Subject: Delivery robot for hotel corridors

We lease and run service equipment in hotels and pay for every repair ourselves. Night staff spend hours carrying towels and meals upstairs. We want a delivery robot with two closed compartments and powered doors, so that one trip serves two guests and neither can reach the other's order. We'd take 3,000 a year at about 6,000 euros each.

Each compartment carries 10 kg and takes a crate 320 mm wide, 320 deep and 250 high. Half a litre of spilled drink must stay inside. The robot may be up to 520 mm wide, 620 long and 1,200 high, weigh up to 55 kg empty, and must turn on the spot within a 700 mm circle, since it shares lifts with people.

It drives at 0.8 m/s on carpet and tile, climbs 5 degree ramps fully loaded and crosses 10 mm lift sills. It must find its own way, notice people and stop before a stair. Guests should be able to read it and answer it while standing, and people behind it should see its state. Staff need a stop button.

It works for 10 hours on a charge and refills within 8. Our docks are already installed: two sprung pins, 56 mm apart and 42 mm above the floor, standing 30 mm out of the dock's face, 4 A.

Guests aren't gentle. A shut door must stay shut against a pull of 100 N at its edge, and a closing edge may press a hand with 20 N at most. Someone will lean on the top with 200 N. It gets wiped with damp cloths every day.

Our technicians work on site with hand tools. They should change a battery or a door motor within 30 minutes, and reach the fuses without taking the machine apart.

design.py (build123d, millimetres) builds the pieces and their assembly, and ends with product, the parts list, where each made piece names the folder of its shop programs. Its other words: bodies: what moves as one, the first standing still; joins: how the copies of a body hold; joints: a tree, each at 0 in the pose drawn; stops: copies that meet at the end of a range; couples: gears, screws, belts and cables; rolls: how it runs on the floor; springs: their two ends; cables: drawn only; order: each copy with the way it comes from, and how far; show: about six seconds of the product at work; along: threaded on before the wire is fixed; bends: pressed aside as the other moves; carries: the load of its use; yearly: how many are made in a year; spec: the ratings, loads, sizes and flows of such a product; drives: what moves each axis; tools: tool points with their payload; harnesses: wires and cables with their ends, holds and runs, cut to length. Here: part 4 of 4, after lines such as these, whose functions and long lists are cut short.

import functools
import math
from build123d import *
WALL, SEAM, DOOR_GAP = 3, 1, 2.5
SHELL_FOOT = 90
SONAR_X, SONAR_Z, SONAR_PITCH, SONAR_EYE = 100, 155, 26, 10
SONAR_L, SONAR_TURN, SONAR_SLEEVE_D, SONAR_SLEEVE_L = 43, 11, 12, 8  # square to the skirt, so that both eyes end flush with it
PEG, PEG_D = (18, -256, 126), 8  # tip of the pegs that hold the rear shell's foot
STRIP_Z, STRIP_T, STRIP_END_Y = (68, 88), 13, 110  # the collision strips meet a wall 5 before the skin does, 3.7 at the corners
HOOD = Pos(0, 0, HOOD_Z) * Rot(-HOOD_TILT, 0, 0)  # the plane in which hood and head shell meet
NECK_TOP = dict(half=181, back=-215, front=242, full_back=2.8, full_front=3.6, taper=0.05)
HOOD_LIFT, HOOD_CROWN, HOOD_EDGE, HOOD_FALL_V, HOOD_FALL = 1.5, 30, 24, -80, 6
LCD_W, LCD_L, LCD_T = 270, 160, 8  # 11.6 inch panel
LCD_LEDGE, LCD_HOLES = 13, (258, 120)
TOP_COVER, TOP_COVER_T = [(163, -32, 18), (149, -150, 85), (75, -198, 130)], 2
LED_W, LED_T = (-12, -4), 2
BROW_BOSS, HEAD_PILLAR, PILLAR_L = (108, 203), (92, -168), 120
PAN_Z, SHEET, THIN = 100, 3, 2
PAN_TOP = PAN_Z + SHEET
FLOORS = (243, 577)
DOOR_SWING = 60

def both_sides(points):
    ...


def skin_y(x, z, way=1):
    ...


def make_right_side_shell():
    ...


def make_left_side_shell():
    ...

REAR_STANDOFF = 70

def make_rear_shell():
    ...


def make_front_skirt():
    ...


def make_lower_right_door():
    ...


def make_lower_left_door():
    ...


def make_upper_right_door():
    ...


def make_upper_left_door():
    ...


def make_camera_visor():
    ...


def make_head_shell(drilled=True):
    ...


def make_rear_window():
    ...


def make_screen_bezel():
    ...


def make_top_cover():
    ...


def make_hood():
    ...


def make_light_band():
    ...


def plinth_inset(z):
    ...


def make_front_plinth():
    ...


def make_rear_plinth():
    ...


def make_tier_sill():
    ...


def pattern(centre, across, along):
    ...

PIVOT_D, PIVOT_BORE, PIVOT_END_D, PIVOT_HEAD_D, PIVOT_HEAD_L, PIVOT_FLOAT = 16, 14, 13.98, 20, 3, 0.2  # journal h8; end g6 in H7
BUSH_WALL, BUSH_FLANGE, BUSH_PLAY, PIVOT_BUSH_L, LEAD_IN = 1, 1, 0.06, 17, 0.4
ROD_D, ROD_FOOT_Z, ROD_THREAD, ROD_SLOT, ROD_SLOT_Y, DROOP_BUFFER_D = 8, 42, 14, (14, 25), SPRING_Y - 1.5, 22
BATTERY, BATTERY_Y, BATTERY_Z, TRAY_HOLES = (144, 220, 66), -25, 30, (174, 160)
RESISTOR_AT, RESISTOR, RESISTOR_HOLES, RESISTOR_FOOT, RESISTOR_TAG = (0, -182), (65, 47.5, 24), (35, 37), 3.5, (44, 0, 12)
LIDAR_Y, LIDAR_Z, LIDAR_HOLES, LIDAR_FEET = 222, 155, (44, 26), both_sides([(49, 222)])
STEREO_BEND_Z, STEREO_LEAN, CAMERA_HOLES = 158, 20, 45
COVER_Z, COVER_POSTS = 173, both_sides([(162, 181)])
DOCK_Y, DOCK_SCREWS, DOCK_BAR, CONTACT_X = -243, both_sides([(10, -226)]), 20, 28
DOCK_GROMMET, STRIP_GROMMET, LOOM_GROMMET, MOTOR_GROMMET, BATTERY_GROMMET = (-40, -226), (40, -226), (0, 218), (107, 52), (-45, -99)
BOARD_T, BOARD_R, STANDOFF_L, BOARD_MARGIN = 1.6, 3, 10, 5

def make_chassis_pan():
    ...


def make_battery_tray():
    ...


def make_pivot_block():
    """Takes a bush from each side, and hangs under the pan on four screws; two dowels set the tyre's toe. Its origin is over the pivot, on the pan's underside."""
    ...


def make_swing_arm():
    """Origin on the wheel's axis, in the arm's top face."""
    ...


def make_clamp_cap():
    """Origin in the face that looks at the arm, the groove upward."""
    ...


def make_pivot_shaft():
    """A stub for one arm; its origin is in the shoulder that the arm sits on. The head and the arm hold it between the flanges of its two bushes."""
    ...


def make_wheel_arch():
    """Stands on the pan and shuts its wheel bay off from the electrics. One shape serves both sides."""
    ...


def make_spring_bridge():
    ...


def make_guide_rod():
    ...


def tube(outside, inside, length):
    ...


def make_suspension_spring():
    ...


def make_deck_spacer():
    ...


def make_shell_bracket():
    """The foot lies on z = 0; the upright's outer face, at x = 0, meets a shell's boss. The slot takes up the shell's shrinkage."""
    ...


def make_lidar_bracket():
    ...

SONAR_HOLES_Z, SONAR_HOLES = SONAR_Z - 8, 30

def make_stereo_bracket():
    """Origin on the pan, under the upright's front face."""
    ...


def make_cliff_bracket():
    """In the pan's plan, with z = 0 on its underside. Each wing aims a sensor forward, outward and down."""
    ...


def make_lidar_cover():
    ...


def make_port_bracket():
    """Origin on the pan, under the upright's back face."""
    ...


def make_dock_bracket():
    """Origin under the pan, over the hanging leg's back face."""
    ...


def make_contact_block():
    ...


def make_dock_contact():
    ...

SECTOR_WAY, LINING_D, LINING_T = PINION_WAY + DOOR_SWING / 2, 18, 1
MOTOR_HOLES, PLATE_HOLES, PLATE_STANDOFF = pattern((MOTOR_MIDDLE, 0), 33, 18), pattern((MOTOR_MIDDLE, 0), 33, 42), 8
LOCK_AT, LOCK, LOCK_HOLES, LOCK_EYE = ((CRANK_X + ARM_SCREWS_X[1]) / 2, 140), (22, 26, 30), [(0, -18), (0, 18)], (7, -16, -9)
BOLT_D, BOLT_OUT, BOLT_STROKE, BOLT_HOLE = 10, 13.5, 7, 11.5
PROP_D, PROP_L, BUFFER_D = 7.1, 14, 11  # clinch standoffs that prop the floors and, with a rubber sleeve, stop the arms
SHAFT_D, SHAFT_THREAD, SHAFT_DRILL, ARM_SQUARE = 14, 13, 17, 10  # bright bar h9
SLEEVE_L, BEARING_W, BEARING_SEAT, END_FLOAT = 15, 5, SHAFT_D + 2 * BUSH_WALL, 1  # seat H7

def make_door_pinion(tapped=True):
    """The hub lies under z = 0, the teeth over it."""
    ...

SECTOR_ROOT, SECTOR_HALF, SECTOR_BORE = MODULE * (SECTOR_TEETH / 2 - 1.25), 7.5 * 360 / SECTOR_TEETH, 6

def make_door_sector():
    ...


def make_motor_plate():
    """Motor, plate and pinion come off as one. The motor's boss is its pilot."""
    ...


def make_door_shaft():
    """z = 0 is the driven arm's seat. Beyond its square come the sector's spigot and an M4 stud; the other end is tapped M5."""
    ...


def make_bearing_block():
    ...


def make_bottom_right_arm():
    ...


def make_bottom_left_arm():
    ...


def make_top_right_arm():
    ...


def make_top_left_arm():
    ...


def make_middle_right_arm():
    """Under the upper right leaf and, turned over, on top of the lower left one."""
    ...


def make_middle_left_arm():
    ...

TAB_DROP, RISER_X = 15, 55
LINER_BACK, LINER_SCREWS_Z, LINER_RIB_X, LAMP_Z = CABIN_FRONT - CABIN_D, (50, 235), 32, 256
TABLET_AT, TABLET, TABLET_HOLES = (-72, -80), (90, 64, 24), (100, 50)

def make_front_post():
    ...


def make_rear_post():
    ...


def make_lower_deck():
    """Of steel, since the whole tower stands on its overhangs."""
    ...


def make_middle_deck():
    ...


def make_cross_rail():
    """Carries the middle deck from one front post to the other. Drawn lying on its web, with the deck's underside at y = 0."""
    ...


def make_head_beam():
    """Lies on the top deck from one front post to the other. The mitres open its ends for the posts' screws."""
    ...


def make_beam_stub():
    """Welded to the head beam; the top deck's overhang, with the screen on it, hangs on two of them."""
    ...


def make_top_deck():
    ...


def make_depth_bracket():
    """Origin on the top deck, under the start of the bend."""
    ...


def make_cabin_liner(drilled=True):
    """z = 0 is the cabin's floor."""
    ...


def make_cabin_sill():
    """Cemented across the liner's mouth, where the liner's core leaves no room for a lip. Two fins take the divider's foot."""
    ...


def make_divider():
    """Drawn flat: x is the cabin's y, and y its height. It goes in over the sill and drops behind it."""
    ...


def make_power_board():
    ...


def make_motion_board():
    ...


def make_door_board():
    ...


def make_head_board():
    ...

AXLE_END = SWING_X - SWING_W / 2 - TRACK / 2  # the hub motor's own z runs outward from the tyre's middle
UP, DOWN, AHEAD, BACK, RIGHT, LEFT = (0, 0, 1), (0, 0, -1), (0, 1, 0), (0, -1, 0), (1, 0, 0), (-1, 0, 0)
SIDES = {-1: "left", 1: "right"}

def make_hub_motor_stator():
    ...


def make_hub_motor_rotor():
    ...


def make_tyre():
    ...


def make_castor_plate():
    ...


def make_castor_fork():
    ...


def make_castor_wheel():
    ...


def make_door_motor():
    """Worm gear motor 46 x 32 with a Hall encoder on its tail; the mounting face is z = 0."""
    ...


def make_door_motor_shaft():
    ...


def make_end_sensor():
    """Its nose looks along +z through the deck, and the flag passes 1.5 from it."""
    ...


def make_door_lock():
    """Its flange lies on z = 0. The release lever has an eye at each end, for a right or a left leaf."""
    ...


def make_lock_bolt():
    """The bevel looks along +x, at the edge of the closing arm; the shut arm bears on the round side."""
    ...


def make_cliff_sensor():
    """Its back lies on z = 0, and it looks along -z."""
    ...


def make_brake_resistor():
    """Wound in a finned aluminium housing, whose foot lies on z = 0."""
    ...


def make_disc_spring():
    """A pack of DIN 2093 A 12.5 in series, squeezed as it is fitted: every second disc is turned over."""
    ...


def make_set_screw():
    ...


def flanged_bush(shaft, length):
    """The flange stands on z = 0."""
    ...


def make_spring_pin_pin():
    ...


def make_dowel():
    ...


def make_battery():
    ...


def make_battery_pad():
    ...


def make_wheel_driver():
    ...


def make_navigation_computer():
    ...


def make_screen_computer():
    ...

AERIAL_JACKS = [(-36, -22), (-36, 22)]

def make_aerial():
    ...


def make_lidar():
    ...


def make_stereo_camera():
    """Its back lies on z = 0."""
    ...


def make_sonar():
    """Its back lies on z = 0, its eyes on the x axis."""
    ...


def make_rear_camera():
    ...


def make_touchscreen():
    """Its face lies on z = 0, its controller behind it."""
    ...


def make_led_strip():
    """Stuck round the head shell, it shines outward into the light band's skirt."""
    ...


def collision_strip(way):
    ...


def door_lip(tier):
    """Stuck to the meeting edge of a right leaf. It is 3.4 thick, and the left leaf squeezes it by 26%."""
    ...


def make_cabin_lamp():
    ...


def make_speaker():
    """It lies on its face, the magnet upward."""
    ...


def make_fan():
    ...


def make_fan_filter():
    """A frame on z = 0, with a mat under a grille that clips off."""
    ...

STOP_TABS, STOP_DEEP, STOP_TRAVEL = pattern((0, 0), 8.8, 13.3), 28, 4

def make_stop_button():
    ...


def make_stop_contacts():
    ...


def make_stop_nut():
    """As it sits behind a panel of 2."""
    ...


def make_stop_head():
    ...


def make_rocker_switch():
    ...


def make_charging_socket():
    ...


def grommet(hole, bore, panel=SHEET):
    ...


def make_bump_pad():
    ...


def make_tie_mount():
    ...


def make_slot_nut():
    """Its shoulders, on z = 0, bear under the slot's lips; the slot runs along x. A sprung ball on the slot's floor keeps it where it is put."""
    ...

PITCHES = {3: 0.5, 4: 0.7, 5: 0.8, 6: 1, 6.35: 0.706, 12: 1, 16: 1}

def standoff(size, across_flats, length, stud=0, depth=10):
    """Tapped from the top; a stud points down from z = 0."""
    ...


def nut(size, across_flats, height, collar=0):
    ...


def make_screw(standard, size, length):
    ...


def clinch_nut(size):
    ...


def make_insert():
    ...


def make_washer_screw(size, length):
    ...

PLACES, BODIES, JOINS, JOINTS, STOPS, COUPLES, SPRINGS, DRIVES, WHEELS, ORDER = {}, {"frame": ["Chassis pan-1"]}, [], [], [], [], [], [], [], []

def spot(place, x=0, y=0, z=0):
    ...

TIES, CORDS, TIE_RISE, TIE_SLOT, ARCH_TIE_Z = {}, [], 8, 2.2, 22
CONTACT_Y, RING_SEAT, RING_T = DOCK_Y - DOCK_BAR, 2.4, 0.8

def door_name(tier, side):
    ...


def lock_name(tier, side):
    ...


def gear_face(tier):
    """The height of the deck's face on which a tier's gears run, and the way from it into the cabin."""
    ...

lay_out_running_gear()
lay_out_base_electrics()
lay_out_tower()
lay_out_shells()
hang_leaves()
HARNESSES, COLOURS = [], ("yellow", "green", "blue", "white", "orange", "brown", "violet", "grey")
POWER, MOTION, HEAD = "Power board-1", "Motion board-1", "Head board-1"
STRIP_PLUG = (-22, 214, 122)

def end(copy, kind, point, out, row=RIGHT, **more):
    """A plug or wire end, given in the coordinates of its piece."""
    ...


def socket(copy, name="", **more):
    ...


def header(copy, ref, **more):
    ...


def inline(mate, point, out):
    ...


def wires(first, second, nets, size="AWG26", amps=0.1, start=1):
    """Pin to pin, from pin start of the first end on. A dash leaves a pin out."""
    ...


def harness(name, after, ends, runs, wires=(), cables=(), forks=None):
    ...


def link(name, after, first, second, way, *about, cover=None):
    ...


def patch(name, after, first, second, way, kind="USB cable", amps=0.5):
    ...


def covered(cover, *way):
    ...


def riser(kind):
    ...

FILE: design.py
def wire_base():
    step, driver, computer = "Rear collision strip-1", "Wheel driver-1", "Navigation computer-1"
    strips = {way: (0, way * (abs(skin_y(0, SHELL_FOOT, way)) - plinth_inset(sum(STRIP_Z) / 2)), sum(STRIP_Z) / 2) for way in (-1, 1)}
    pack_x, pack_y = BATTERY_GROMMET[0], BATTERY_GROMMET[1] - BATTERY_Y
    link("Battery lead", step, header(POWER, "J1", keyed="male socket"), end("Battery-1", "lead", (pack_x, pack_y, BATTERY[2]), UP, pitch=5), [120, [-46, -110, 165]], "GND BATTERY", "AWG12 silicone", 15)
    link("Thermistor lead", step, header(POWER, "J13"), end("Battery-1", "lead", (pack_x, pack_y + 6, BATTERY[2]), UP, pitch=1.2), [140, [-56, -96, 135]], "HEAT GND")
    link("Drive supply", step, header(POWER, "J2", keyed="female socket"), socket(driver, "supply"), [135, [-70, -135, 160], "drive supply", 150, [-48, 22, 172]], "GND DRIVE", "AWG12 silicone", 12)
    link("Motion link", step, header(POWER, "J6"), header(MOTION, "J1"), [85, [15, -98, 145]], "ENABLE REAR_STRIP STOP CANL CANH GND +12V_HEAD", "AWG24")
    link("Drive bus", step, header(MOTION, "J2"), socket(driver, "CAN"), [75, [29, -12, 155]], "CANH CANL GND", cover="twisted")
    patch("Lidar cable", step, socket("Lidar-1"), socket(computer, "lidar"), [185, [-45, 128, 166], [-105, 132, 150]])
    for k, (side, hand) in enumerate(SIDES.items(), 1):
        tie = hand + " motor"
        ends = {"motor": end(f"Hub motor stator-{k}", "lead", (0, 0, AXLE_END), DOWN, pitch=0.5), **{name: socket(driver, f"{hand} {name}", fitted_in_place=True) for name in ("phases", "encoder")}}
        loop = [[side * 98, 6, 76], [side * 94, 30, 60], [side * MOTOR_GROMMET[0], MOTOR_GROMMET[1], 90]]
        runs = [covered("sleeve", "motor", 150, *loop, tie), [tie, 85, [side * 95, 64, 148], "phases"], [tie, 80, [side * 92, 52, 146], "encoder"]]
        harness(f"{hand.capitalize()} motor lead", step, ends, runs, wires("motor", "phases", "U V W", "AWG18 silicone", 6) + wires("motor", "encoder", "+5V GND A B HALL_U HALL_V HALL_W HEAT", "AWG28 silicone", start=4))
        link(f"{hand.capitalize()} fan lead", step, header(POWER, f"J{7 + k}"), end(f"Fan-{k}", "lead", (-side * 8, -20, 5), BACK, pitch=1.5), [80, [side * 96, -156, 134]], "+12V_BASE GND", "AWG24")
        patch(f"{hand.capitalize()} camera cable", step, socket(f"Stereo camera-{k}"), socket(computer, hand + " camera"), [90])
    ends = {"supply": header(POWER, "J7"), "strip input": header(MOTION, "J3"), "sonars": header(MOTION, "J4"), "serial": header(MOTION, "J5"),
            "computer supply": socket(computer, "supply"), "computer serial": socket(computer, "serial"), "left": socket("Sonar-1"), "right": socket("Sonar-2"),
            "strip": inline("Front strip lead.a", STRIP_PLUG, BACK), "cliffs": header(MOTION, "J6"), "left cliff": socket("Cliff sensor-1", keyed="label"), "right cliff": socket("Cliff sensor-2", keyed="label")}
    runs = [["supply", 110, [62, -112, 138], "right rear", 83, "right middle"], *([plug, length, "right middle"] for plug, length in (("strip input", 110), ("sonars", 95), ("serial", 80), ("cliffs", 130))),
            covered("braid", "right middle", 84, "right front"), ["right front", 60, "computer supply"], ["right front", 74, "computer serial"],
            covered("braid", "right front", 138, [108, 178, 111], "right sonar"), ["right sonar", 105, [52, 218, 116], [62, 238, 116], "right"], ["right sonar", 70, "fork"],
            ["fork", 85, "left sonar", 85, [-56, 226, 114], [-64, 239, 116], "left"], ["fork", 40, "strip"],
            ["fork", 60, [2, 210, 122], [*LOOM_GROMMET, 108], "cliff fork"], *(["cliff fork", 75, [side * 20, 207, 54], hand + " cliff"] for side, hand in SIDES.items())]
    harness("Base loom", step, ends, runs, [
        *wires("supply", "computer supply", "+12V_BASE GND", "AWG22", 1.8), *wires("serial", "computer serial", "TX RX GND"), *wires("strip input", "strip", "FRONT_STRIP GND"),
        *wires("sonars", "left", "+5V TRIG_L ECHO_L GND"), *wires("sonars", "right", "+5V TRIG_R ECHO_R GND", start=5),
        *wires("cliffs", "left cliff", "CLIFF_L GND +5V"), *wires("cliffs", "right cliff", "CLIFF_R GND +5V", start=4)], forks={"fork": ((5, 195, 110), RIGHT), "cliff fork": ((0, LOOM_GROMMET[1] - 2, 88), UP)})
    link("Front strip lead", step, inline("Base loom.strip", STRIP_PLUG, AHEAD), end("Front collision strip-1", "lead", strips[1], BACK, pitch=1.2), [122, [-12, 232, 132], [0, LOOM_GROMMET[1] + 3, 110], [0, LOOM_GROMMET[1] + 3, 92]], "FRONT_STRIP GND")
    ends = {"plug": header(POWER, "J3"), "switch": end("Power switch-1", "spade 4.8", (3.5, 0, -14), DOWN, pitch=7), "jack": end("Charging socket-1", "solder", (0, -2, -18.5), DOWN, AHEAD, pitch=4)}
    harness("Service port", step, ends, [covered("sleeve", "plug", 50, "fork"), ["fork", 55, "switch"], ["fork", 55, "jack"]],
            wires("plug", "switch", "LOGIC SWITCH", "AWG18", 2) + wires("plug", "jack", "SOCKET GND", "AWG18", 4, 3), forks={"fork": ((3, -212, 175), UP)})
    ends = {"plug": header(POWER, "J4"), **{pole: end(f"Countersunk screw M3x30-{k}", "ring M3", (0, 0, -DOCK_BAR - SHEET - RING_SEAT), AHEAD, DOWN) for k, pole in ((1, "plus"), (2, "minus"))}}
    harness("Dock lead", step, ends, [covered("sleeve", "plug", 90, [-30, -220, 142], [-38, -228, 108], "fork"), ["fork", 45, "plus"], ["fork", 90, "minus"]],
            wires("plug", "plus", "DOCK", "AWG18", 4) + wires("plug", "minus", "GND", "AWG18", 4, 2), forks={"fork": ((-38, -228, 88), UP)})
    link("Rear strip lead", step, header(POWER, "J5"), end("Rear collision strip-1", "lead", strips[-1], AHEAD, pitch=1.2), [140, [30, -220, 135], [37, -228, 108], [37, -228, 92], [15, -252, 80]], "REAR_STRIP GND")
    ends = {"plug": header(MOTION, "J7"), **{hand: socket(f"Cliff sensor-{k}", keyed="label") for k, hand in enumerate(SIDES.values(), 3)}}
    TIES["under pan"] = {"by": "tape", "on": "Chassis pan-1", "at": [0, -212, PAN_Z - 1.6], "along": list(RIGHT)}
    runs = [covered("sleeve", "plug", 85, [30, -88, 138], "between boards", 105, [88, -112, 116], [91, -140, 112], "rear cliffs"), covered("sleeve", "rear cliffs", 125, [85, -220, 120], [52, -226, 126], [42, -224, 106], "fork"),
            ["fork", 70, [55, -205, 82], "right"], ["fork", 65, [25, -214, 84], "under pan", 90, [-60, -206, 95], "left"]]
    harness("Rear cliff lead", step, ends, runs, wires("plug", "left", "CLIFF_RL GND +5V") + wires("plug", "right", "CLIFF_RR GND +5V", start=4), forks={"fork": ((42, -224, 92), UP)})
    ends = {"plug": header(POWER, "J14"), "switch": end("Free-wheel switch-1", "spade 4.8", (3.5, 0, -14), DOWN, pitch=7),
            **{hand: end("Brake resistor-1", "solder", (side * RESISTOR_TAG[0], *RESISTOR_TAG[1:]), (side, 1, 0), UP) for side, hand in SIDES.items()}}
    runs = [["plug", 68, "fork"], ["fork", 55, "switch"], ["fork", 95, [-43, -223, 120], "lower fork"], ["lower fork", 75, [-50, -205, 76], "left"], ["lower fork", 145, [0, -214, 68], [50, -204, 80], "right"]]
    harness("Brake lead", step, ends, runs, [[net, a, b, "AWG16 silicone " + colour, 10] for net, a, b, colour in (
        ("BRAKE", "plug.2", "switch.1", "red"), ("BRAKE_ON", "switch.2", "left.1", "orange"), ("GND", "plug.1", "right.1", "black"))], forks={"fork": ((-36, -205, 178), UP), "lower fork": ((-43, -223, 90), UP)})


def wire_doors(tier):
    way, board, step = gear_face(tier)[1], f"Door board-{tier + 1}", TIES[f"trunk {tier}"]["tie"]
    for k, (side, hand) in enumerate(SIDES.items(), 2 * tier + 1):
        door, n, tie = door_name(tier, side).capitalize(), 4 if side == way else 5, f"{hand} sensors {tier}"
        link(door + " motor", f"@{door.lower()} motor", header(board, f"J{n}0"), socket(f"Door motor-{k}"), [105], f"MOTOR{n}B MOTOR{n}A GND HALL{n}A HALL{n}B +3V3", "AWG24", 0.33)
        link(door + " lock", step, header(board, f"J{n}3", keyed="label"), end(f"Door lock-{k}", "lead", (-LOCK[0] / 2, 0, 4 - LOCK[2]), LEFT, AHEAD, pitch=1.5), [90, f"{hand} lock {tier}", 115], f"+12V_DOOR BOLT{n}_LOW", "AWG24", 0.25)
        ends = {name: item for e in (1, 2) for name, item in ((f"plug{e}", header(board, f"J{n}{e}", keyed="label")), (f"sensor{e}", end(f"End sensor-{2 * k + e - 2}", "lead", (0, 0, -12), DOWN, pitch=1.5)))}
        harness(door + " sensors", step, ends, [["plug1", 60, tie], ["plug2", 60, tie], covered("sleeve", tie, 95, "sensor1"), covered("sleeve", tie, 85, "sensor2")],
                [wire for e in (1, 2) for wire in wires(f"plug{e}", f"sensor{e}", f"+12V_DOOR END{n}{e} GND", "AWG24")])


def wire_tower():
    ends = {"lower": header(POWER, "J10", keyed="label"), "upper": header(POWER, "J11", keyed="label"), "head": header(POWER, "J12"), "head board": header(HEAD, "J1")}
    for tier in (0, 1):
        board, name, pair = f"Door board-{tier + 1}", ("Lower", "Upper")[tier] + " lamp lead", (RISER_X - 25, LINER_BACK - 10, FLOORS[tier] + 205)
        link(name, "@tower", inline(f"Riser.lamp{tier}", pair, UP), end(f"Cabin lamp-{tier + 1}", "lead", (0, 0, -8), DOWN, pitch=1.5), [70], "LAMP_LOW +12V_DOOR", "AWG24")
        ends.update({f"doors{tier}": header(board, "J1"), f"switch{tier}": header(board, "J2"), f"lamp{tier}": inline(name + ".a", pair, DOWN)})
    runs = [*([plug, 60, "fork"] for plug in ("lower", "upper", "head")), covered("braid", "fork", 140, "trunk 0"), ["trunk 0", 80, "doors0"], ["trunk 0", 75, "switch0"],
            covered("braid", "fork", 108, *riser("power"), 125, [25, -160, 895], "notch 1", 77, "trunk 1"), ["trunk 1", 62, "doors1"], ["trunk 1", 57, "switch1"],
            ["power middle 0", 75, "lamp0"], ["power middle 1", 75, "lamp1"], covered("braid", "power top 1", 145, [50, -150, 925], "head board")]
    harness("Riser", "@tower", ends, runs, [
        *wires("lower", "doors0", "+12V_DOOR GND CANH CANL GND>TIER", "AWG22", 1.3), *wires("upper", "doors1", "+12V_DOOR GND CANH CANL", "AWG22", 1.3), *wires("head", "head board", "+12V_HEAD GND COIL STOP WAKE", "AWG22", 1.8),
        *wires("switch0", "lamp0", "LAMP_LOW +12V_DOOR", "AWG24"), *wires("switch1", "lamp1", "LAMP_LOW +12V_DOOR", "AWG24")], forks={"fork": ((62, -170, 170), UP)})
    patch("Network cable", "@tower", socket("Navigation computer-1", "network"), socket("Screen computer-1", "network"),
          [150, [-98, 92, 112], [-84, 40, 109], "left middle", 158, "data 0", 105, [-58, -156, 224], *riser("data"), 85], "Cat6", 0.1)


def wire_head():
    step, computer = "@depth camera", "Screen computer-1"
    link("Screen computer link", step, header(HEAD, "J3"), socket(computer, "supply"), [60], "+12V_HEAD GND BAND LEFT RIGHT GND WAKE", "AWG22", 1.4)
    patch("Depth camera cable", step, socket("Stereo camera-3"), socket(computer, "depth camera"), [150, [-45, 120, 955], "camera 1", 90])
    step = "Head pillar-2"  # these five leave the bench with the head; their loops let them be plugged in while it is held 200 above its place
    patch("Screen cable", step, socket("Touchscreen-1"), socket(computer, "screen", after="@head"), [350, [-80, -30, 985], [-135, -20, 965], [-110, 20, 955], [-55, -25, 975]])
    link("Rear camera lead", step, socket("Rear camera-1"), socket(computer, "rear camera", after="@head"), [360, [-50, -150, 1000], [-120, -125, 960], [-110, -140, 915]], "+5V USB_N USB_P GND", "AWG28", cover="twisted")
    TIES["rim"] = {"by": "tape", "on": "Head shell-1", "at": list(spot(HOOD, 0, -178, 1.6)), "along": list(Plane(HOOD).y_dir)}
    strip = end("LED strip-1", "lead", spot(HOOD, 0, NECK_TOP["back"] + 1.1, sum(LED_W) / 2), tuple(Plane(HOOD).y_dir), pitch=1.5)
    link("Light band lead", "Light band-1", header(HEAD, "J5", after="@head"), strip, [360, [135, -110, 950], [110, -140, 985], list(spot(HOOD, 15, -150, -5)), "rim", 44, list(spot(HOOD, 0, -200, 5)), list(spot(HOOD, 0, -208, 0))], "+12V_HEAD BAND_LOW", "AWG24", 0.25)
    ends = {"plug": header(HEAD, "J2", after="@head"), **{name: end("Stop contacts-1", "spade 2.8", (x, 0, -STOP_DEEP), DOWN, AHEAD, pitch=-2 * y) for name, (x, y) in zip(("coil", "signal"), STOP_TABS[::2])}}
    harness("Stop lead", step, ends, [["plug", 290, [70, -170, 950], [20, -185, 945], name] for name in ("coil", "signal")], wires("plug", "coil", "+12V_HEAD COIL", "AWG24", 0.2) + wires("plug", "signal", "STOP GND", "AWG24", start=4))
    ends = {"plug": header(HEAD, "J4", after="@head", keyed="label"), **{hand: end(f"Speaker-{k}", "solder", (0, -18, 18), BACK, pitch=4) for k, hand in enumerate(SIDES.values(), 1)}}
    TIES["hood"] = {"by": "tape", "on": "Hood-1", "at": list(spot(HOOD, 40, -45, HOOD_CROWN - TOP_COVER_T - WALL - 1.8)), "along": list(RIGHT)}
    harness("Speaker lead", step, ends, [covered("sleeve", "plug", 340, [120, -10, 950], [140, -30, 975], "hood"), ["hood", 150, "left"], ["hood", 85, "right"]],
            wires("plug", "left", "LEFT_N LEFT_P", amps=0.8) + wires("plug", "right", "RIGHT_P RIGHT_N", amps=0.8, start=3))


wire_base()
wire_doors(0)
wire_doors(1)
wire_tower()
wire_head()


def copies(name, piece):
    return [place * piece for place in PLACES[name]]


if __name__ == "__main__":
    assembly = Compound(children=[
        *copies("Right side shell", make_right_side_shell()),  # Right side shell
        *copies("Left side shell", make_left_side_shell()),  # Left side shell
        *copies("Rear shell", make_rear_shell()),  # Rear shell
        *copies("Front skirt", make_front_skirt()),  # Front skirt
        *copies("Lower right door", make_lower_right_door()),  # Lower right door
        *copies("Lower left door", make_lower_left_door()),  # Lower left door
        *copies("Upper right door", make_upper_right_door()),  # Upper right door
        *copies("Upper left door", make_upper_left_door()),  # Upper left door
        *copies("Head shell", make_head_shell()),  # Head shell
        *copies("Hood", make_hood()),  # Hood
        *copies("Top cover", make_top_cover()),  # Top cover
        *copies("Screen bezel", make_screen_bezel()),  # Screen bezel
        *copies("Light band", make_light_band()),  # Light band
        *copies("Camera visor", make_camera_visor()),  # Camera visor
        *copies("Rear window", make_rear_window()),  # Rear window
        *copies("Front plinth", make_front_plinth()),  # Front plinth
        *copies("Rear plinth", make_rear_plinth()),  # Rear plinth
        *copies("Tier sill", make_tier_sill()),  # Tier sill
        *copies("Lidar cover", make_lidar_cover()),  # Lidar cover
        *copies("Cabin liner", make_cabin_liner()),  # Cabin liner
        *copies("Cabin sill", make_cabin_sill()),  # Cabin sill
        *copies("Divider", make_divider()),  # Divider
        *copies("Chassis pan", make_chassis_pan()),  # Chassis pan
        *copies("Battery tray", make_battery_tray()),  # Battery tray
        *copies("Lidar bracket", make_lidar_bracket()),  # Lidar bracket
        *copies("Stereo bracket", make_stereo_bracket()),  # Stereo bracket
        *copies("Port bracket", make_port_bracket()),  # Port bracket
        *copies("Dock bracket", make_dock_bracket()),  # Dock bracket
        *copies("Depth bracket", make_depth_bracket()),  # Depth bracket
        *copies("Cliff bracket", make_cliff_bracket()),  # Cliff bracket
        *copies("Wheel arch", make_wheel_arch()),  # Wheel arch
        *copies("Pivot block", make_pivot_block()),  # Pivot block
        *copies("Spring bridge", make_spring_bridge()),  # Spring bridge
        *copies("Shell bracket", make_shell_bracket()),  # Shell bracket
        *copies("Motor plate", make_motor_plate()),  # Motor plate
        *copies("Cross rail", make_cross_rail()),  # Cross rail
        *copies("Lower deck", make_lower_deck()),  # Lower deck
        *copies("Bottom right arm", make_bottom_right_arm()),  # Bottom right arm
        *copies("Bottom left arm", make_bottom_left_arm()),  # Bottom left arm
        *copies("Middle right arm", make_middle_right_arm()),  # Middle right arm
        *copies("Middle left arm", make_middle_left_arm()),  # Middle left arm
        *copies("Top right arm", make_top_right_arm()),  # Top right arm
        *copies("Top left arm", make_top_left_arm()),  # Top left arm
        *copies("Middle deck", make_middle_deck()),  # Middle deck
        *copies("Top deck", make_top_deck()),  # Top deck
        *copies("Head beam", make_head_beam()),  # Head beam
        *copies("Beam stub", make_beam_stub()),  # Beam stub
        *copies("Front post", make_front_post()),  # Front post
        *copies("Rear post", make_rear_post()),  # Rear post
        *copies("Bearing block", make_bearing_block()),  # Bearing block
        *copies("Swing arm", make_swing_arm()),  # Swing arm
        *copies("Clamp cap", make_clamp_cap()),  # Clamp cap
        *copies("Pivot shaft", make_pivot_shaft()),  # Pivot shaft
        *copies("Door shaft", make_door_shaft()),  # Door shaft
        *copies("Guide rod", make_guide_rod()),  # Guide rod
        *copies("Deck spacer", make_deck_spacer()),  # Deck spacer
        *copies("Suspension spring", make_suspension_spring()),  # Suspension spring
        *copies("Door pinion", make_door_pinion()),  # Door pinion
        *copies("Door sector", make_door_sector()),  # Door sector
        *copies("Contact block", make_contact_block()),  # Contact block
        *copies("Dock contact", make_dock_contact()),  # Dock contact
        *copies("Power board", make_power_board()),  # Power board
        *copies("Motion board", make_motion_board()),  # Motion board
        *copies("Door board", make_door_board()),  # Door board
        *copies("Head board", make_head_board()),  # Head board
        *copies("Hub motor stator", make_hub_motor_stator()),  # Hub motor stator
        *copies("Hub motor rotor", make_hub_motor_rotor()),  # Hub motor rotor
        *copies("Tyre", make_tyre()),  # Tyre
        *copies("Castor plate", make_castor_plate()),  # Castor plate
        *copies("Castor fork", make_castor_fork()),  # Castor fork
        *copies("Castor wheel", make_castor_wheel()),  # Castor wheel
        *copies("Door motor", make_door_motor()),  # Door motor
        *copies("Door motor shaft", make_door_motor_shaft()),  # Door motor shaft
        *copies("End sensor", make_end_sensor()),  # End sensor
        *copies("Door lock", make_door_lock()),  # Door lock
        *copies("Lock bolt", make_lock_bolt()),  # Lock bolt
        *copies("Door bush", flanged_bush(SHAFT_D, BEARING_W + BUSH_FLANGE)),  # Door bush
        *copies("Spacer sleeve", tube(18, SHAFT_D + 0.2, SLEEVE_L)),  # Spacer sleeve
        *copies("Pivot bush", flanged_bush(PIVOT_D, PIVOT_BUSH_L)),  # Pivot bush
        *copies("Battery", make_battery()),  # Battery
        *copies("Battery pad", make_battery_pad()),  # Battery pad
        *copies("Wheel driver", make_wheel_driver()),  # Wheel driver
        *copies("Navigation computer", make_navigation_computer()),  # Navigation computer
        *copies("Screen computer", make_screen_computer()),  # Screen computer
        *copies("Aerial", make_aerial()),  # Aerial
        *copies("Lidar", make_lidar()),  # Lidar
        *copies("Stereo camera", make_stereo_camera()),  # Stereo camera
        *copies("Sonar", make_sonar()),  # Sonar
        *copies("Sonar sleeve", tube(SONAR_SLEEVE_D, SONAR_EYE - 0.3, SONAR_SLEEVE_L)),  # Sonar sleeve
        *copies("Cliff sensor", make_cliff_sensor()),  # Cliff sensor
        *copies("Rear camera", make_rear_camera()),  # Rear camera
        *copies("Touchscreen", make_touchscreen()),  # Touchscreen
        *copies("LED strip", make_led_strip()),  # LED strip
        *copies("Front collision strip", collision_strip(1)),  # Front collision strip
        *copies("Rear collision strip", collision_strip(-1)),  # Rear collision strip
        *copies("Lower door lip", door_lip(0)),  # Lower door lip
        *copies("Upper door lip", door_lip(1)),  # Upper door lip
        *copies("Cabin lamp", make_cabin_lamp()),  # Cabin lamp
        *copies("Speaker", make_speaker()),  # Speaker
        *copies("Fan", make_fan()),  # Fan
        *copies("Fan filter", make_fan_filter()),  # Fan filter
        *copies("Brake resistor", make_brake_resistor()),  # Brake resistor
        *copies("Stop button", make_stop_button()),  # Stop button
        *copies("Stop head", make_stop_head()),  # Stop head
        *copies("Stop nut", make_stop_nut()),  # Stop nut
        *copies("Stop contacts", make_stop_contacts()),  # Stop contacts
        *copies("Power switch", make_rocker_switch()),  # Power switch
        *copies("Free-wheel switch", make_rocker_switch()),  # Free-wheel switch
        *copies("Charging socket", make_charging_socket()),  # Charging socket
        *copies("Socket nut", nut(12, 14, 3)),  # Socket nut
        *copies("Loom grommet", grommet(16, 12)),  # Loom grommet
        *copies("Peg grommet", grommet(12, PEG_D, THIN)),  # Peg grommet
        *copies("Battery grommet", grommet(25, 20)),  # Battery grommet
        *copies("Bump pad", make_bump_pad()),  # Bump pad
        *copies("Droop buffer", tube(DROOP_BUFFER_D, ROD_D - 0.3, 5)),  # Droop buffer
        *copies("Tie mount", make_tie_mount()),  # Tie mount
        *copies("Board support", tube(8, 3, STANDOFF_L - SHEET)),  # Board support
        *copies("Slot nut", make_slot_nut()),  # Slot nut
        *copies("Rear standoff", standoff(5, 10, REAR_STANDOFF, 5)),  # Rear standoff
        *copies("Cover standoff", standoff(3, 5.5, COVER_Z - PAN_TOP, 5)),  # Cover standoff
        *copies("Lower crank stop", standoff(4, 7, 15, 8, 8)),  # Lower crank stop
        *copies("Upper crank stop", standoff(4, 7, 10)),  # Upper crank stop
        *copies("Door buffer", tube(BUFFER_D, 6.5, 10)),  # Door buffer
        *copies("Disc spring", make_disc_spring()),  # Disc spring
        *copies("Friction washer", tube(LINING_D, SECTOR_BORE, LINING_T)),  # Friction washer
        *copies("Head pillar", standoff(4, 8, PILLAR_L, 6)),  # Head pillar
        *copies("Washer M4", tube(12, 4.3, 1)),  # Washer M4
        *copies("Washer M6", tube(DROOP_BUFFER_D, 6.6, THIN)),  # Washer M6
        *copies("Spring pin", make_spring_pin_pin()),  # Spring pin
        *copies("Dowel", make_dowel()),  # Dowel
        *copies("Lock nut M6", nut(6, 10, 5.2, 1.8)),  # Lock nut M6
        *copies("Nut M3", nut(3, 5.5, 2.4)),  # Nut M3
        *copies("Lock nut M4", nut(4, 7, 3.2, 1.8)),  # Lock nut M4
        *copies("Set screw", make_set_screw()),  # Set screw
        *copies("Clinch nut M4", clinch_nut(4)),  # Clinch nut M4
        *copies("Clinch nut M5", clinch_nut(5)),  # Clinch nut M5
        *copies("Clinch nut M6", clinch_nut(6)),  # Clinch nut M6
        *copies("Board standoff", tube(4.2, 3, STANDOFF_L)),  # Board standoff
        *copies("Motor standoff", tube(4.2, 3, PLATE_STANDOFF)),  # Motor standoff
        *copies("Deck standoff", tube(PROP_D, 4, PROP_L)),  # Deck standoff
        *copies("Insert M4", make_insert()),  # Insert M4
        *copies("Black screw M5x10", make_screw("ISO7380", 5, 10)),  # Black screw M5x10
        *copies("Cap screw M6x40", make_screw("ISO4762", 6, 40)),  # Cap screw M6x40
        *copies("Countersunk screw M3x12", make_screw("ISO10642", 3, 12)),  # Countersunk screw M3x12
        *copies("Countersunk screw M3x30", make_screw("ISO10642", 3, 30)),  # Countersunk screw M3x30
        *copies("Screw M3x14", make_screw("ISO7380", 3, 14)),  # Screw M3x14
        *copies("Screw M3x6", make_screw("ISO7380", 3, 6)),  # Screw M3x6
        *copies("Screw M4x16", make_screw("ISO7380", 4, 16)),  # Screw M4x16
        *copies("Screw M4x8", make_screw("ISO7380", 4, 8)),  # Screw M4x8
        *copies("Screw M5x12", make_washer_screw(5, 12)),  # Screw M5x12
        *copies("Screw M5x16", make_screw("ISO7380", 5, 16)),  # Screw M5x16
        *copies("Screw M5x30", make_washer_screw(5, 30)),  # Screw M5x30
        *copies("Screw M5x8", make_screw("ISO7380", 5, 8)),  # Screw M5x8
        *copies("Screw M6x10", make_screw("ISO7380", 6, 10)),  # Screw M6x10
        *copies("Screw M6x16", make_screw("ISO7380", 6, 16)),  # Screw M6x16
        *copies("Tapping screw 3.5x13", make_screw("TAPPING", 3.5, 13)),  # Tapping screw 3.5x13
    ])

CHAMPAGNE = "#c6b69a paint"


def made(material, finish, *names):
    return {name: {"folder": name.lower().replace(" ", "_"), "material": material, "finish": finish} for name in names}


def unit(name, material, finish, grams, threads=None, **more):
    return {"bought": name, "material": material, "finish": finish, "grams": grams, **({"threads": threads} if threads else {}), **more}


def tapped(size, points, z0, z1, male=False):
    return [{"male": male, "d": size, "pitch": PITCHES[size], "from": [*p, z0], "to": [*p, z1]} for p in points]


def standoff_threads(size, length, stud, depth=10):
    return tapped(size, [(0, 0)], -1.5 * PITCHES[size], -stud, True) + tapped(size, [(0, 0)], length, length - depth)


def doors(tier, angle):
    return {door_name(tier, side): angle for side in SIDES}


def locks(tier, stroke):
    return {lock_name(tier, side): stroke for side in SIDES}


product = {
    "name": "Hotel delivery robot",
    "yearly": 3000,
    "pieces": {
        **made("ABS", CHAMPAGNE, "Right side shell", "Left side shell", "Rear shell", "Front skirt"),
        **made("PC-ABS", CHAMPAGNE, "Lower right door", "Lower left door", "Upper right door", "Upper left door", "Head shell", "Hood"),
        **made("PC-ABS", "#2b2526 plastic", "Top cover"),
        **made("acrylic", "#0c0c12 plastic", "Screen bezel"),
        **made("PC", "#5fd0ff plastic", "Light band"),
        **made("PC", "#17151a plastic", "Camera visor"),
        **made("acrylic", "#3a3032 plastic", "Rear window"),
        **made("ABS", "black plastic", "Front plinth", "Rear plinth", "Tier sill", "Lidar cover", "Wheel arch"),
        **made("ABS", "light grey plastic", "Cabin liner", "Cabin sill", "Divider"),
        **made("mild steel S235", "black paint", "Battery tray", "Lidar bracket", "Stereo bracket", "Port bracket", "Dock bracket", "Depth bracket", "Cliff bracket", "Head beam", "Beam stub"),
        **made("mild steel S235", "zinc steel", "Spring bridge", "Shell bracket", "Motor plate", "Cross rail"),
        **made("structural steel S355", "black paint", "Chassis pan", "Lower deck", "Bottom right arm", "Bottom left arm", "Middle right arm", "Middle left arm", "Top right arm", "Top left arm"),
        **made("aluminium 5052-H32", "black paint", "Middle deck"),
        **made("aluminium 5052-H32", "aluminium", "Top deck"),
        **made("aluminium 6063-T6", "aluminium", "Front post", "Rear post", "Bearing block"),
        **made("aluminium 6061-T6", "aluminium", "Swing arm", "Clamp cap", "Pivot block"),
        **made("steel C45", "zinc steel", "Pivot shaft", "Door shaft"),
        **made("free-cutting steel 11SMnPb30", "zinc steel", "Guide rod"),
        **made("free-cutting steel 11SMnPb30", "blackened steel", "Deck spacer"),
        **made("spring steel", "steel", "Suspension spring"),
        **made("sintered steel", "blackened steel", "Door pinion", "Door sector"),
        **made("acetal (POM)", "black plastic", "Contact block"),
        **made("copper", "nickel", "Dock contact"),
        **made("FR4", "green", "Power board", "Motion board", "Door board", "Head board"),
        "Hub motor stator": unit("servo hub motor 6.5 inch, 24 V 6 A, 6 N m rated, 18 N m peak, encoder 4096, tyre 173", "steel", "steel", 1900),
        "Hub motor rotor": unit("servo hub motor 6.5 inch, 24 V 6 A, 6 N m rated, 18 N m peak, encoder 4096, tyre 173", "aluminium", "dark grey paint", 1350),
        "Tyre": unit("servo hub motor 6.5 inch, 24 V 6 A, 6 N m rated, 18 N m peak, encoder 4096, tyre 173", "rubber", "black rubber", 500),

        "Castor plate": unit("swivel castor, top plate 77 x 67, 75 x 25 polyurethane, trail 25, 75 kg", "zinc steel", "zinc steel", 153),
        "Castor fork": unit("swivel castor, top plate 77 x 67, 75 x 25 polyurethane, trail 25, 75 kg", "zinc steel", "zinc steel", 194),
        "Castor wheel": unit("swivel castor, top plate 77 x 67, 75 x 25 polyurethane, trail 25, 75 kg", "rubber", "dark grey rubber", 87),
        "Door motor": unit("worm gear motor 12 V 10 rpm, 1 N m, 46 x 32, shaft 6 mm, with Hall encoder", "zinc alloy", "zinc alloy", 155, tapped(3, MOTOR_HOLES, 0, -5)),
        "Door motor shaft": unit("worm gear motor 12 V 10 rpm, 1 N m, 46 x 32, shaft 6 mm, with Hall encoder", "steel", "steel", 7),
        "End sensor": unit("inductive proximity switch 8 mm with flange, range 2.5, NPN, 12 V, with lead", "PBT", "orange plastic", 8),
        "Door lock": unit("solenoid bolt 12 V 3 W, sprung shut, bolt 10, stroke 7, holds 1000 N, with release lever and lead", "zinc steel", "zinc steel", 62),
        "Lock bolt": unit("solenoid bolt 12 V 3 W, sprung shut, bolt 10, stroke 7, holds 1000 N, with release lever and lead", "steel", "steel", 18),
        "Door bush": unit("flanged plain bush 14 x 16 x 6, flange 22, plastic", "filled pa6 with solid lubricant", "dark grey plastic", 0.65),
        "Spacer sleeve": unit("spacer sleeve 14.2 x 18 x 15, steel", "steel", "zinc steel", 11),
        "Pivot bush": unit("flanged plain bush 16 x 18 x 17, flange 24, plastic", "filled pa6 with solid lubricant", "dark grey plastic", 1.6),
        "Battery": unit("lithium-ion battery pack 7S 25.2 V 23 Ah, with protection board, thermistor lead and XT60 lead", "lithium cells", "#1f6fc4 plastic", 4500),
        "Battery pad": unit("self-adhesive foam pad 80 x 160 x 6", "foam", "black foam", 8),
        "Wheel driver": unit("two-channel hub servo driver 24 V, 15 A a channel, 30 A peak, CAN", "aluminium", "black paint", 430),
        "Navigation computer": unit("fanless embedded computer 12 V 15 W", "aluminium", "dark grey paint", 380),
        "Screen computer": unit("Android computer in a case, 12 V 8 W, Wi-Fi 2.4 and 5 GHz, LTE", "aluminium", "dark grey paint", 160, tapped(6.35, AERIAL_JACKS, TABLET[2], TABLET[2] + 8, True)),
        "Aerial": unit("stub aerial 2.4 and 5 GHz, SMA", "ABS", "black plastic", 6, tapped(6.35, [(0, 0)], 0, 7)),
        "Lidar": unit("2D lidar 25 m, 5 V 2.5 W, USB", "PC", "black plastic", 190, tapped(3, pattern((0, 0), *LIDAR_HOLES), 0, 6)),
        "Stereo camera": unit("stereo depth camera 90 x 25 x 25, 5 V 2 W, USB-C", "aluminium", "#26262b paint", 72, tapped(3, both_sides([(CAMERA_HOLES / 2, 0)]), 0, 6)),
        "Sonar": unit("ultrasonic range sensor with two transducers, 5 V", "ABS", "black plastic", 20, tapped(3, both_sides([(SONAR_HOLES / 2, SONAR_HOLES_Z - SONAR_Z)]), 0, 6)),
        "Sonar sleeve": unit("rubber sleeve 9.7 x 12 x 8", "rubber", "black rubber", 0.4),
        "Cliff sensor": unit("infrared distance sensor 80 to 800 mm, analogue, 5 V", "ABS", "black plastic", 4),
        "Rear camera": unit("USB camera module 26 x 26, 5 V 1 W, with adhesive frame", "ABS", "black plastic", 12),
        "Touchscreen": unit("touchscreen 11.6 inch 1080p, USB-C, 5 W, with cover glass, in a metal frame with a foam seal", "aluminium", "#343ec4 paint", 520, tapped(3, pattern((0, 0), *LCD_HOLES), -LCD_T, 5 - LCD_T)),
        "LED strip": unit("COB LED strip 8 x 2, blue, 12 V 3 W, self-adhesive, with leads", "silicone", "white plastic", 14),
        "Front collision strip": unit("safety contact strip 20 x 13, 600 long, 2 mm to switch, self-adhesive, with lead", "rubber EPDM", "black rubber", 140),
        "Rear collision strip": unit("safety contact strip 20 x 13, 602 long, 2 mm to switch, self-adhesive, with lead", "rubber EPDM", "black rubber", 140),
        "Lower door lip": unit("self-adhesive soft foam strip 2.5 x 3.4, 312 long", "foam", "black foam", 0.3),
        "Upper door lip": unit("self-adhesive soft foam strip 2.5 x 3.4, 300 long", "foam", "black foam", 0.3),
        "Cabin lamp": unit("LED puck lamp 30 mm, 12 V 0.5 W, self-adhesive, with leads", "PC", "white plastic", 8),
        "Speaker": unit("splashproof full-range loudspeaker 52 x 52 x 23, 4 ohm, 3 W", "zinc steel", "black paint", 75),
        "Fan": unit("axial fan 40 x 40 x 10, 12 V 1 W, 11 m3/h", "pbt, glass-filled", "black plastic", 17),
        "Fan filter": unit("fan guard 40 x 40 with a washable filter mat, 45 ppi", "pa66", "black plastic", 5),
        "Brake resistor": unit("wirewound resistor in an aluminium housing, 0.47 ohm, 100 W", "aluminium", "#c9a43c paint", 115),
        "Stop button": unit("emergency stop button 16 mm, 30 mm head, twist release, 2 NC", "pa6", "yellow plastic", 5, tapped(16, [(0, 0)], -9.5, -0.5, True)),
        "Stop head": unit("emergency stop button 16 mm, 30 mm head, twist release, 2 NC", "pa6", "red plastic", 6),
        "Stop nut": unit("emergency stop button 16 mm, 30 mm head, twist release, 2 NC", "pa6", "grey plastic", 1.5, tapped(16, [(0, 0)], -6, -2)),
        "Stop contacts": unit("emergency stop button 16 mm, 30 mm head, twist release, 2 NC", "pa6", "grey plastic", 5),
        "Power switch": unit("rectangular rocker switch 21 x 15, cut-out 19.2 x 13, 1-pole, 6 A", "pa66", "black plastic", 3.7),
        "Free-wheel switch": unit("rectangular rocker switch 21 x 15, cut-out 19.2 x 13, 1-pole, 16 A", "pa66", "black plastic", 4),
        "Charging socket": unit("DC barrel socket, panel 5.5 x 2.5, M12, 30 V 5 A", "pa6, glass-filled", "black plastic", 2.6, tapped(12, [(0, 0)], -14, 0, True)),
        "Socket nut": unit("panel nut M12 x 1", "brass", "nickel", 1.4, tapped(12, [(0, 0)], 0, 3)),
        "Loom grommet": unit("rubber grommet, hole 16, bore 12, panel 3", "rubber", "black rubber", 1.3),
        "Peg grommet": unit("rubber grommet, hole 12, bore 8, panel 2", "rubber", "black rubber", 0.8),
        "Battery grommet": unit("rubber grommet, hole 25, bore 20, panel 3", "rubber", "black rubber", 2.5),
        "Bump pad": unit("self-adhesive rubber buffer 16 x 9", "rubber", "black rubber", 1.5),
        "Droop buffer": unit("rubber washer 7.7 x 22 x 5", "rubber", "black rubber", 1.9),
        "Tie mount": unit("self-adhesive cable tie mount 16 x 16", "pa66", "white plastic", 0.5),
        "Board support": unit("self-adhesive nylon board support 8 x 7", "pa66", "white plastic", 0.4),
        "Slot nut": unit("T-slot nut with sprung ball for 20 profile, slot 6, M5, steel", "mild steel", "zinc steel", 3.5, tapped(5, [(0, 0)], 1, -3.4)),
        "Rear standoff": unit("hexagon standoff M5 x 70, male-female, 10 across flats, aluminium", "aluminium", "aluminium", 16, standoff_threads(5, REAR_STANDOFF, 5)),
        "Cover standoff": unit("hexagon standoff M3 x 70, male-female, 5.5 across flats, brass", "brass", "brass", 15, standoff_threads(3, COVER_Z - PAN_TOP, 5)),
        "Lower crank stop": unit("male-female hexagon standoff M4 x 15 + 8, 7 across flats, brass", "brass", "brass", 5.4, standoff_threads(4, 15, 8, 8)),
        "Upper crank stop": unit("hexagon standoff M4 x 10, female-female, 7 across flats, brass", "brass", "brass", 2.8, tapped(4, [(0, 0)], 0, 10)),
        "Door buffer": unit("rubber sleeve 6.5 x 11 x 10", "rubber", "black rubber", 0.8),
        "Disc spring": unit("disc spring pack, five DIN 2093 A 12.5 x 6.2 x 0.7 stacked in series, free height 5, 660 N", "spring steel 51CrV4", "blackened steel", 2.55, flexible=True),
        "Friction washer": unit("friction washer 6 x 18 x 1, dry clutch lining, friction 0.4", "phenolic laminate", "brown plastic", 0.4),
        "Head pillar": unit("hexagon standoff M4 x 120, male-female, 8 across flats, aluminium", "aluminium", "aluminium", 18, standoff_threads(4, PILLAR_L, 6)),
        "Washer M4": unit("large washer ISO7093 M4, 12 x 1, zinc steel", "steel", "zinc steel", 0.8),
        "Washer M6": unit("large washer ISO7094 M6, 22 x 2, zinc steel", "steel", "zinc steel", 5.4),
        "Spring pin": unit("slotted spring pin ISO 8752 5 x 24, heavy duty, 17.54 kN", "spring steel", "oiled spring steel", 2.2),
        "Dowel": {"bought": "ISO2338 5x12"},
        "Lock nut M6": {"bought": "ISO7040 M6"},
        "Nut M3": {"bought": "ISO4032 M3"},
        "Lock nut M4": {"bought": "ISO10511 M4"},
        "Set screw": {"bought": "ISO4026 M3x4"},
        "Clinch nut M4": {"bought": "CLINCH M4"},
        "Clinch nut M5": {"bought": "CLINCH M5"},
        "Clinch nut M6": {"bought": "CLINCH M6"},
        "Board standoff": {"bought": "STANDOFF M3x10"},
        "Motor standoff": {"bought": "STANDOFF M3x8"},
        "Deck standoff": {"bought": "STANDOFF M4x14"},
        "Insert M4": {"bought": "INSERT M4x6"},
        "Black screw M5x10": {"bought": "ISO7380 M5x10", "finish": "blackened steel"},
        "Cap screw M6x40": {"bought": "ISO4762 M6x40"},
        "Countersunk screw M3x12": {"bought": "ISO10642 M3x12"},
        "Countersunk screw M3x30": {"bought": "ISO10642 M3x30"},
        "Screw M3x14": {"bought": "ISO7380 M3x14"},
        "Screw M3x6": {"bought": "ISO7380 M3x6"},
        "Screw M4x16": {"bought": "ISO7380 M4x16"},
        "Screw M4x8": {"bought": "ISO7380 M4x8"},
        "Screw M5x12": unit("button head socket screw M5x12, class 10.9, with captive washer 15 x 1", "steel", "blackened steel", 4, tapped(5, [(0, 0)], 0, -11, True)),
        "Screw M5x16": {"bought": "ISO7380 M5x16"},
        "Screw M5x30": unit("button head socket screw M5x30, class 10.9, with captive washer 15 x 1", "steel", "blackened steel", 6.3, tapped(5, [(0, 0)], -1, -29, True)),
        "Screw M5x8": {"bought": "ISO7380 M5x8"},
        "Screw M6x10": {"bought": "ISO7380 M6x10"},
        "Screw M6x16": {"bought": "ISO7380 M6x16"},
        "Tapping screw 3.5x13": {"bought": "TAPPING 3.5x13"},
    },
    "bodies": BODIES,
    "joins": JOINS,  # glue is solvent cement at the cabin sills and double-sided tape elsewhere; the rubber sleeves' press is their own stretch
    "joints": JOINTS,
    "stops": STOPS,
    "couples": COUPLES,
    "springs": SPRINGS,
    "bends": [[f"{tier} door lip-1", f"{tier} left door-1"] for tier in ("Lower", "Upper")],
    "drives": DRIVES,
    "rolls": {"along": [0, 1, 0], "wheels": WHEELS},
    "tools": [{"on": f"Cabin liner-{k}", "at": [0, 40, floor], "payload_kg": 10} for k, floor in enumerate(FLOORS, 1)],
    "carries": [{"on": [f"Cabin liner-{k}"], "newtons": 100} for k in (1, 2)],
    "harnesses": HARNESSES,
    "cables": CORDS,
    "order": ORDER,
    "show": [
        {"move": {"roll": 550}, "seconds": 1.5},
        *({"move": move, "seconds": seconds} for tier in (1, 0) for move, seconds in (
            (locks(tier, BOLT_STROKE), 0.2), (doors(tier, DOOR_SWING), 3), (doors(tier, 0), 3), (locks(tier, 0), 0.2))),
        {"move": {"roll": 0}, "seconds": 1.5}],
    "spec": {"size": [459, 550, 1080], "grams": 48000, "volts": 25.2, "watts": 55, "run_hours": 10},
}
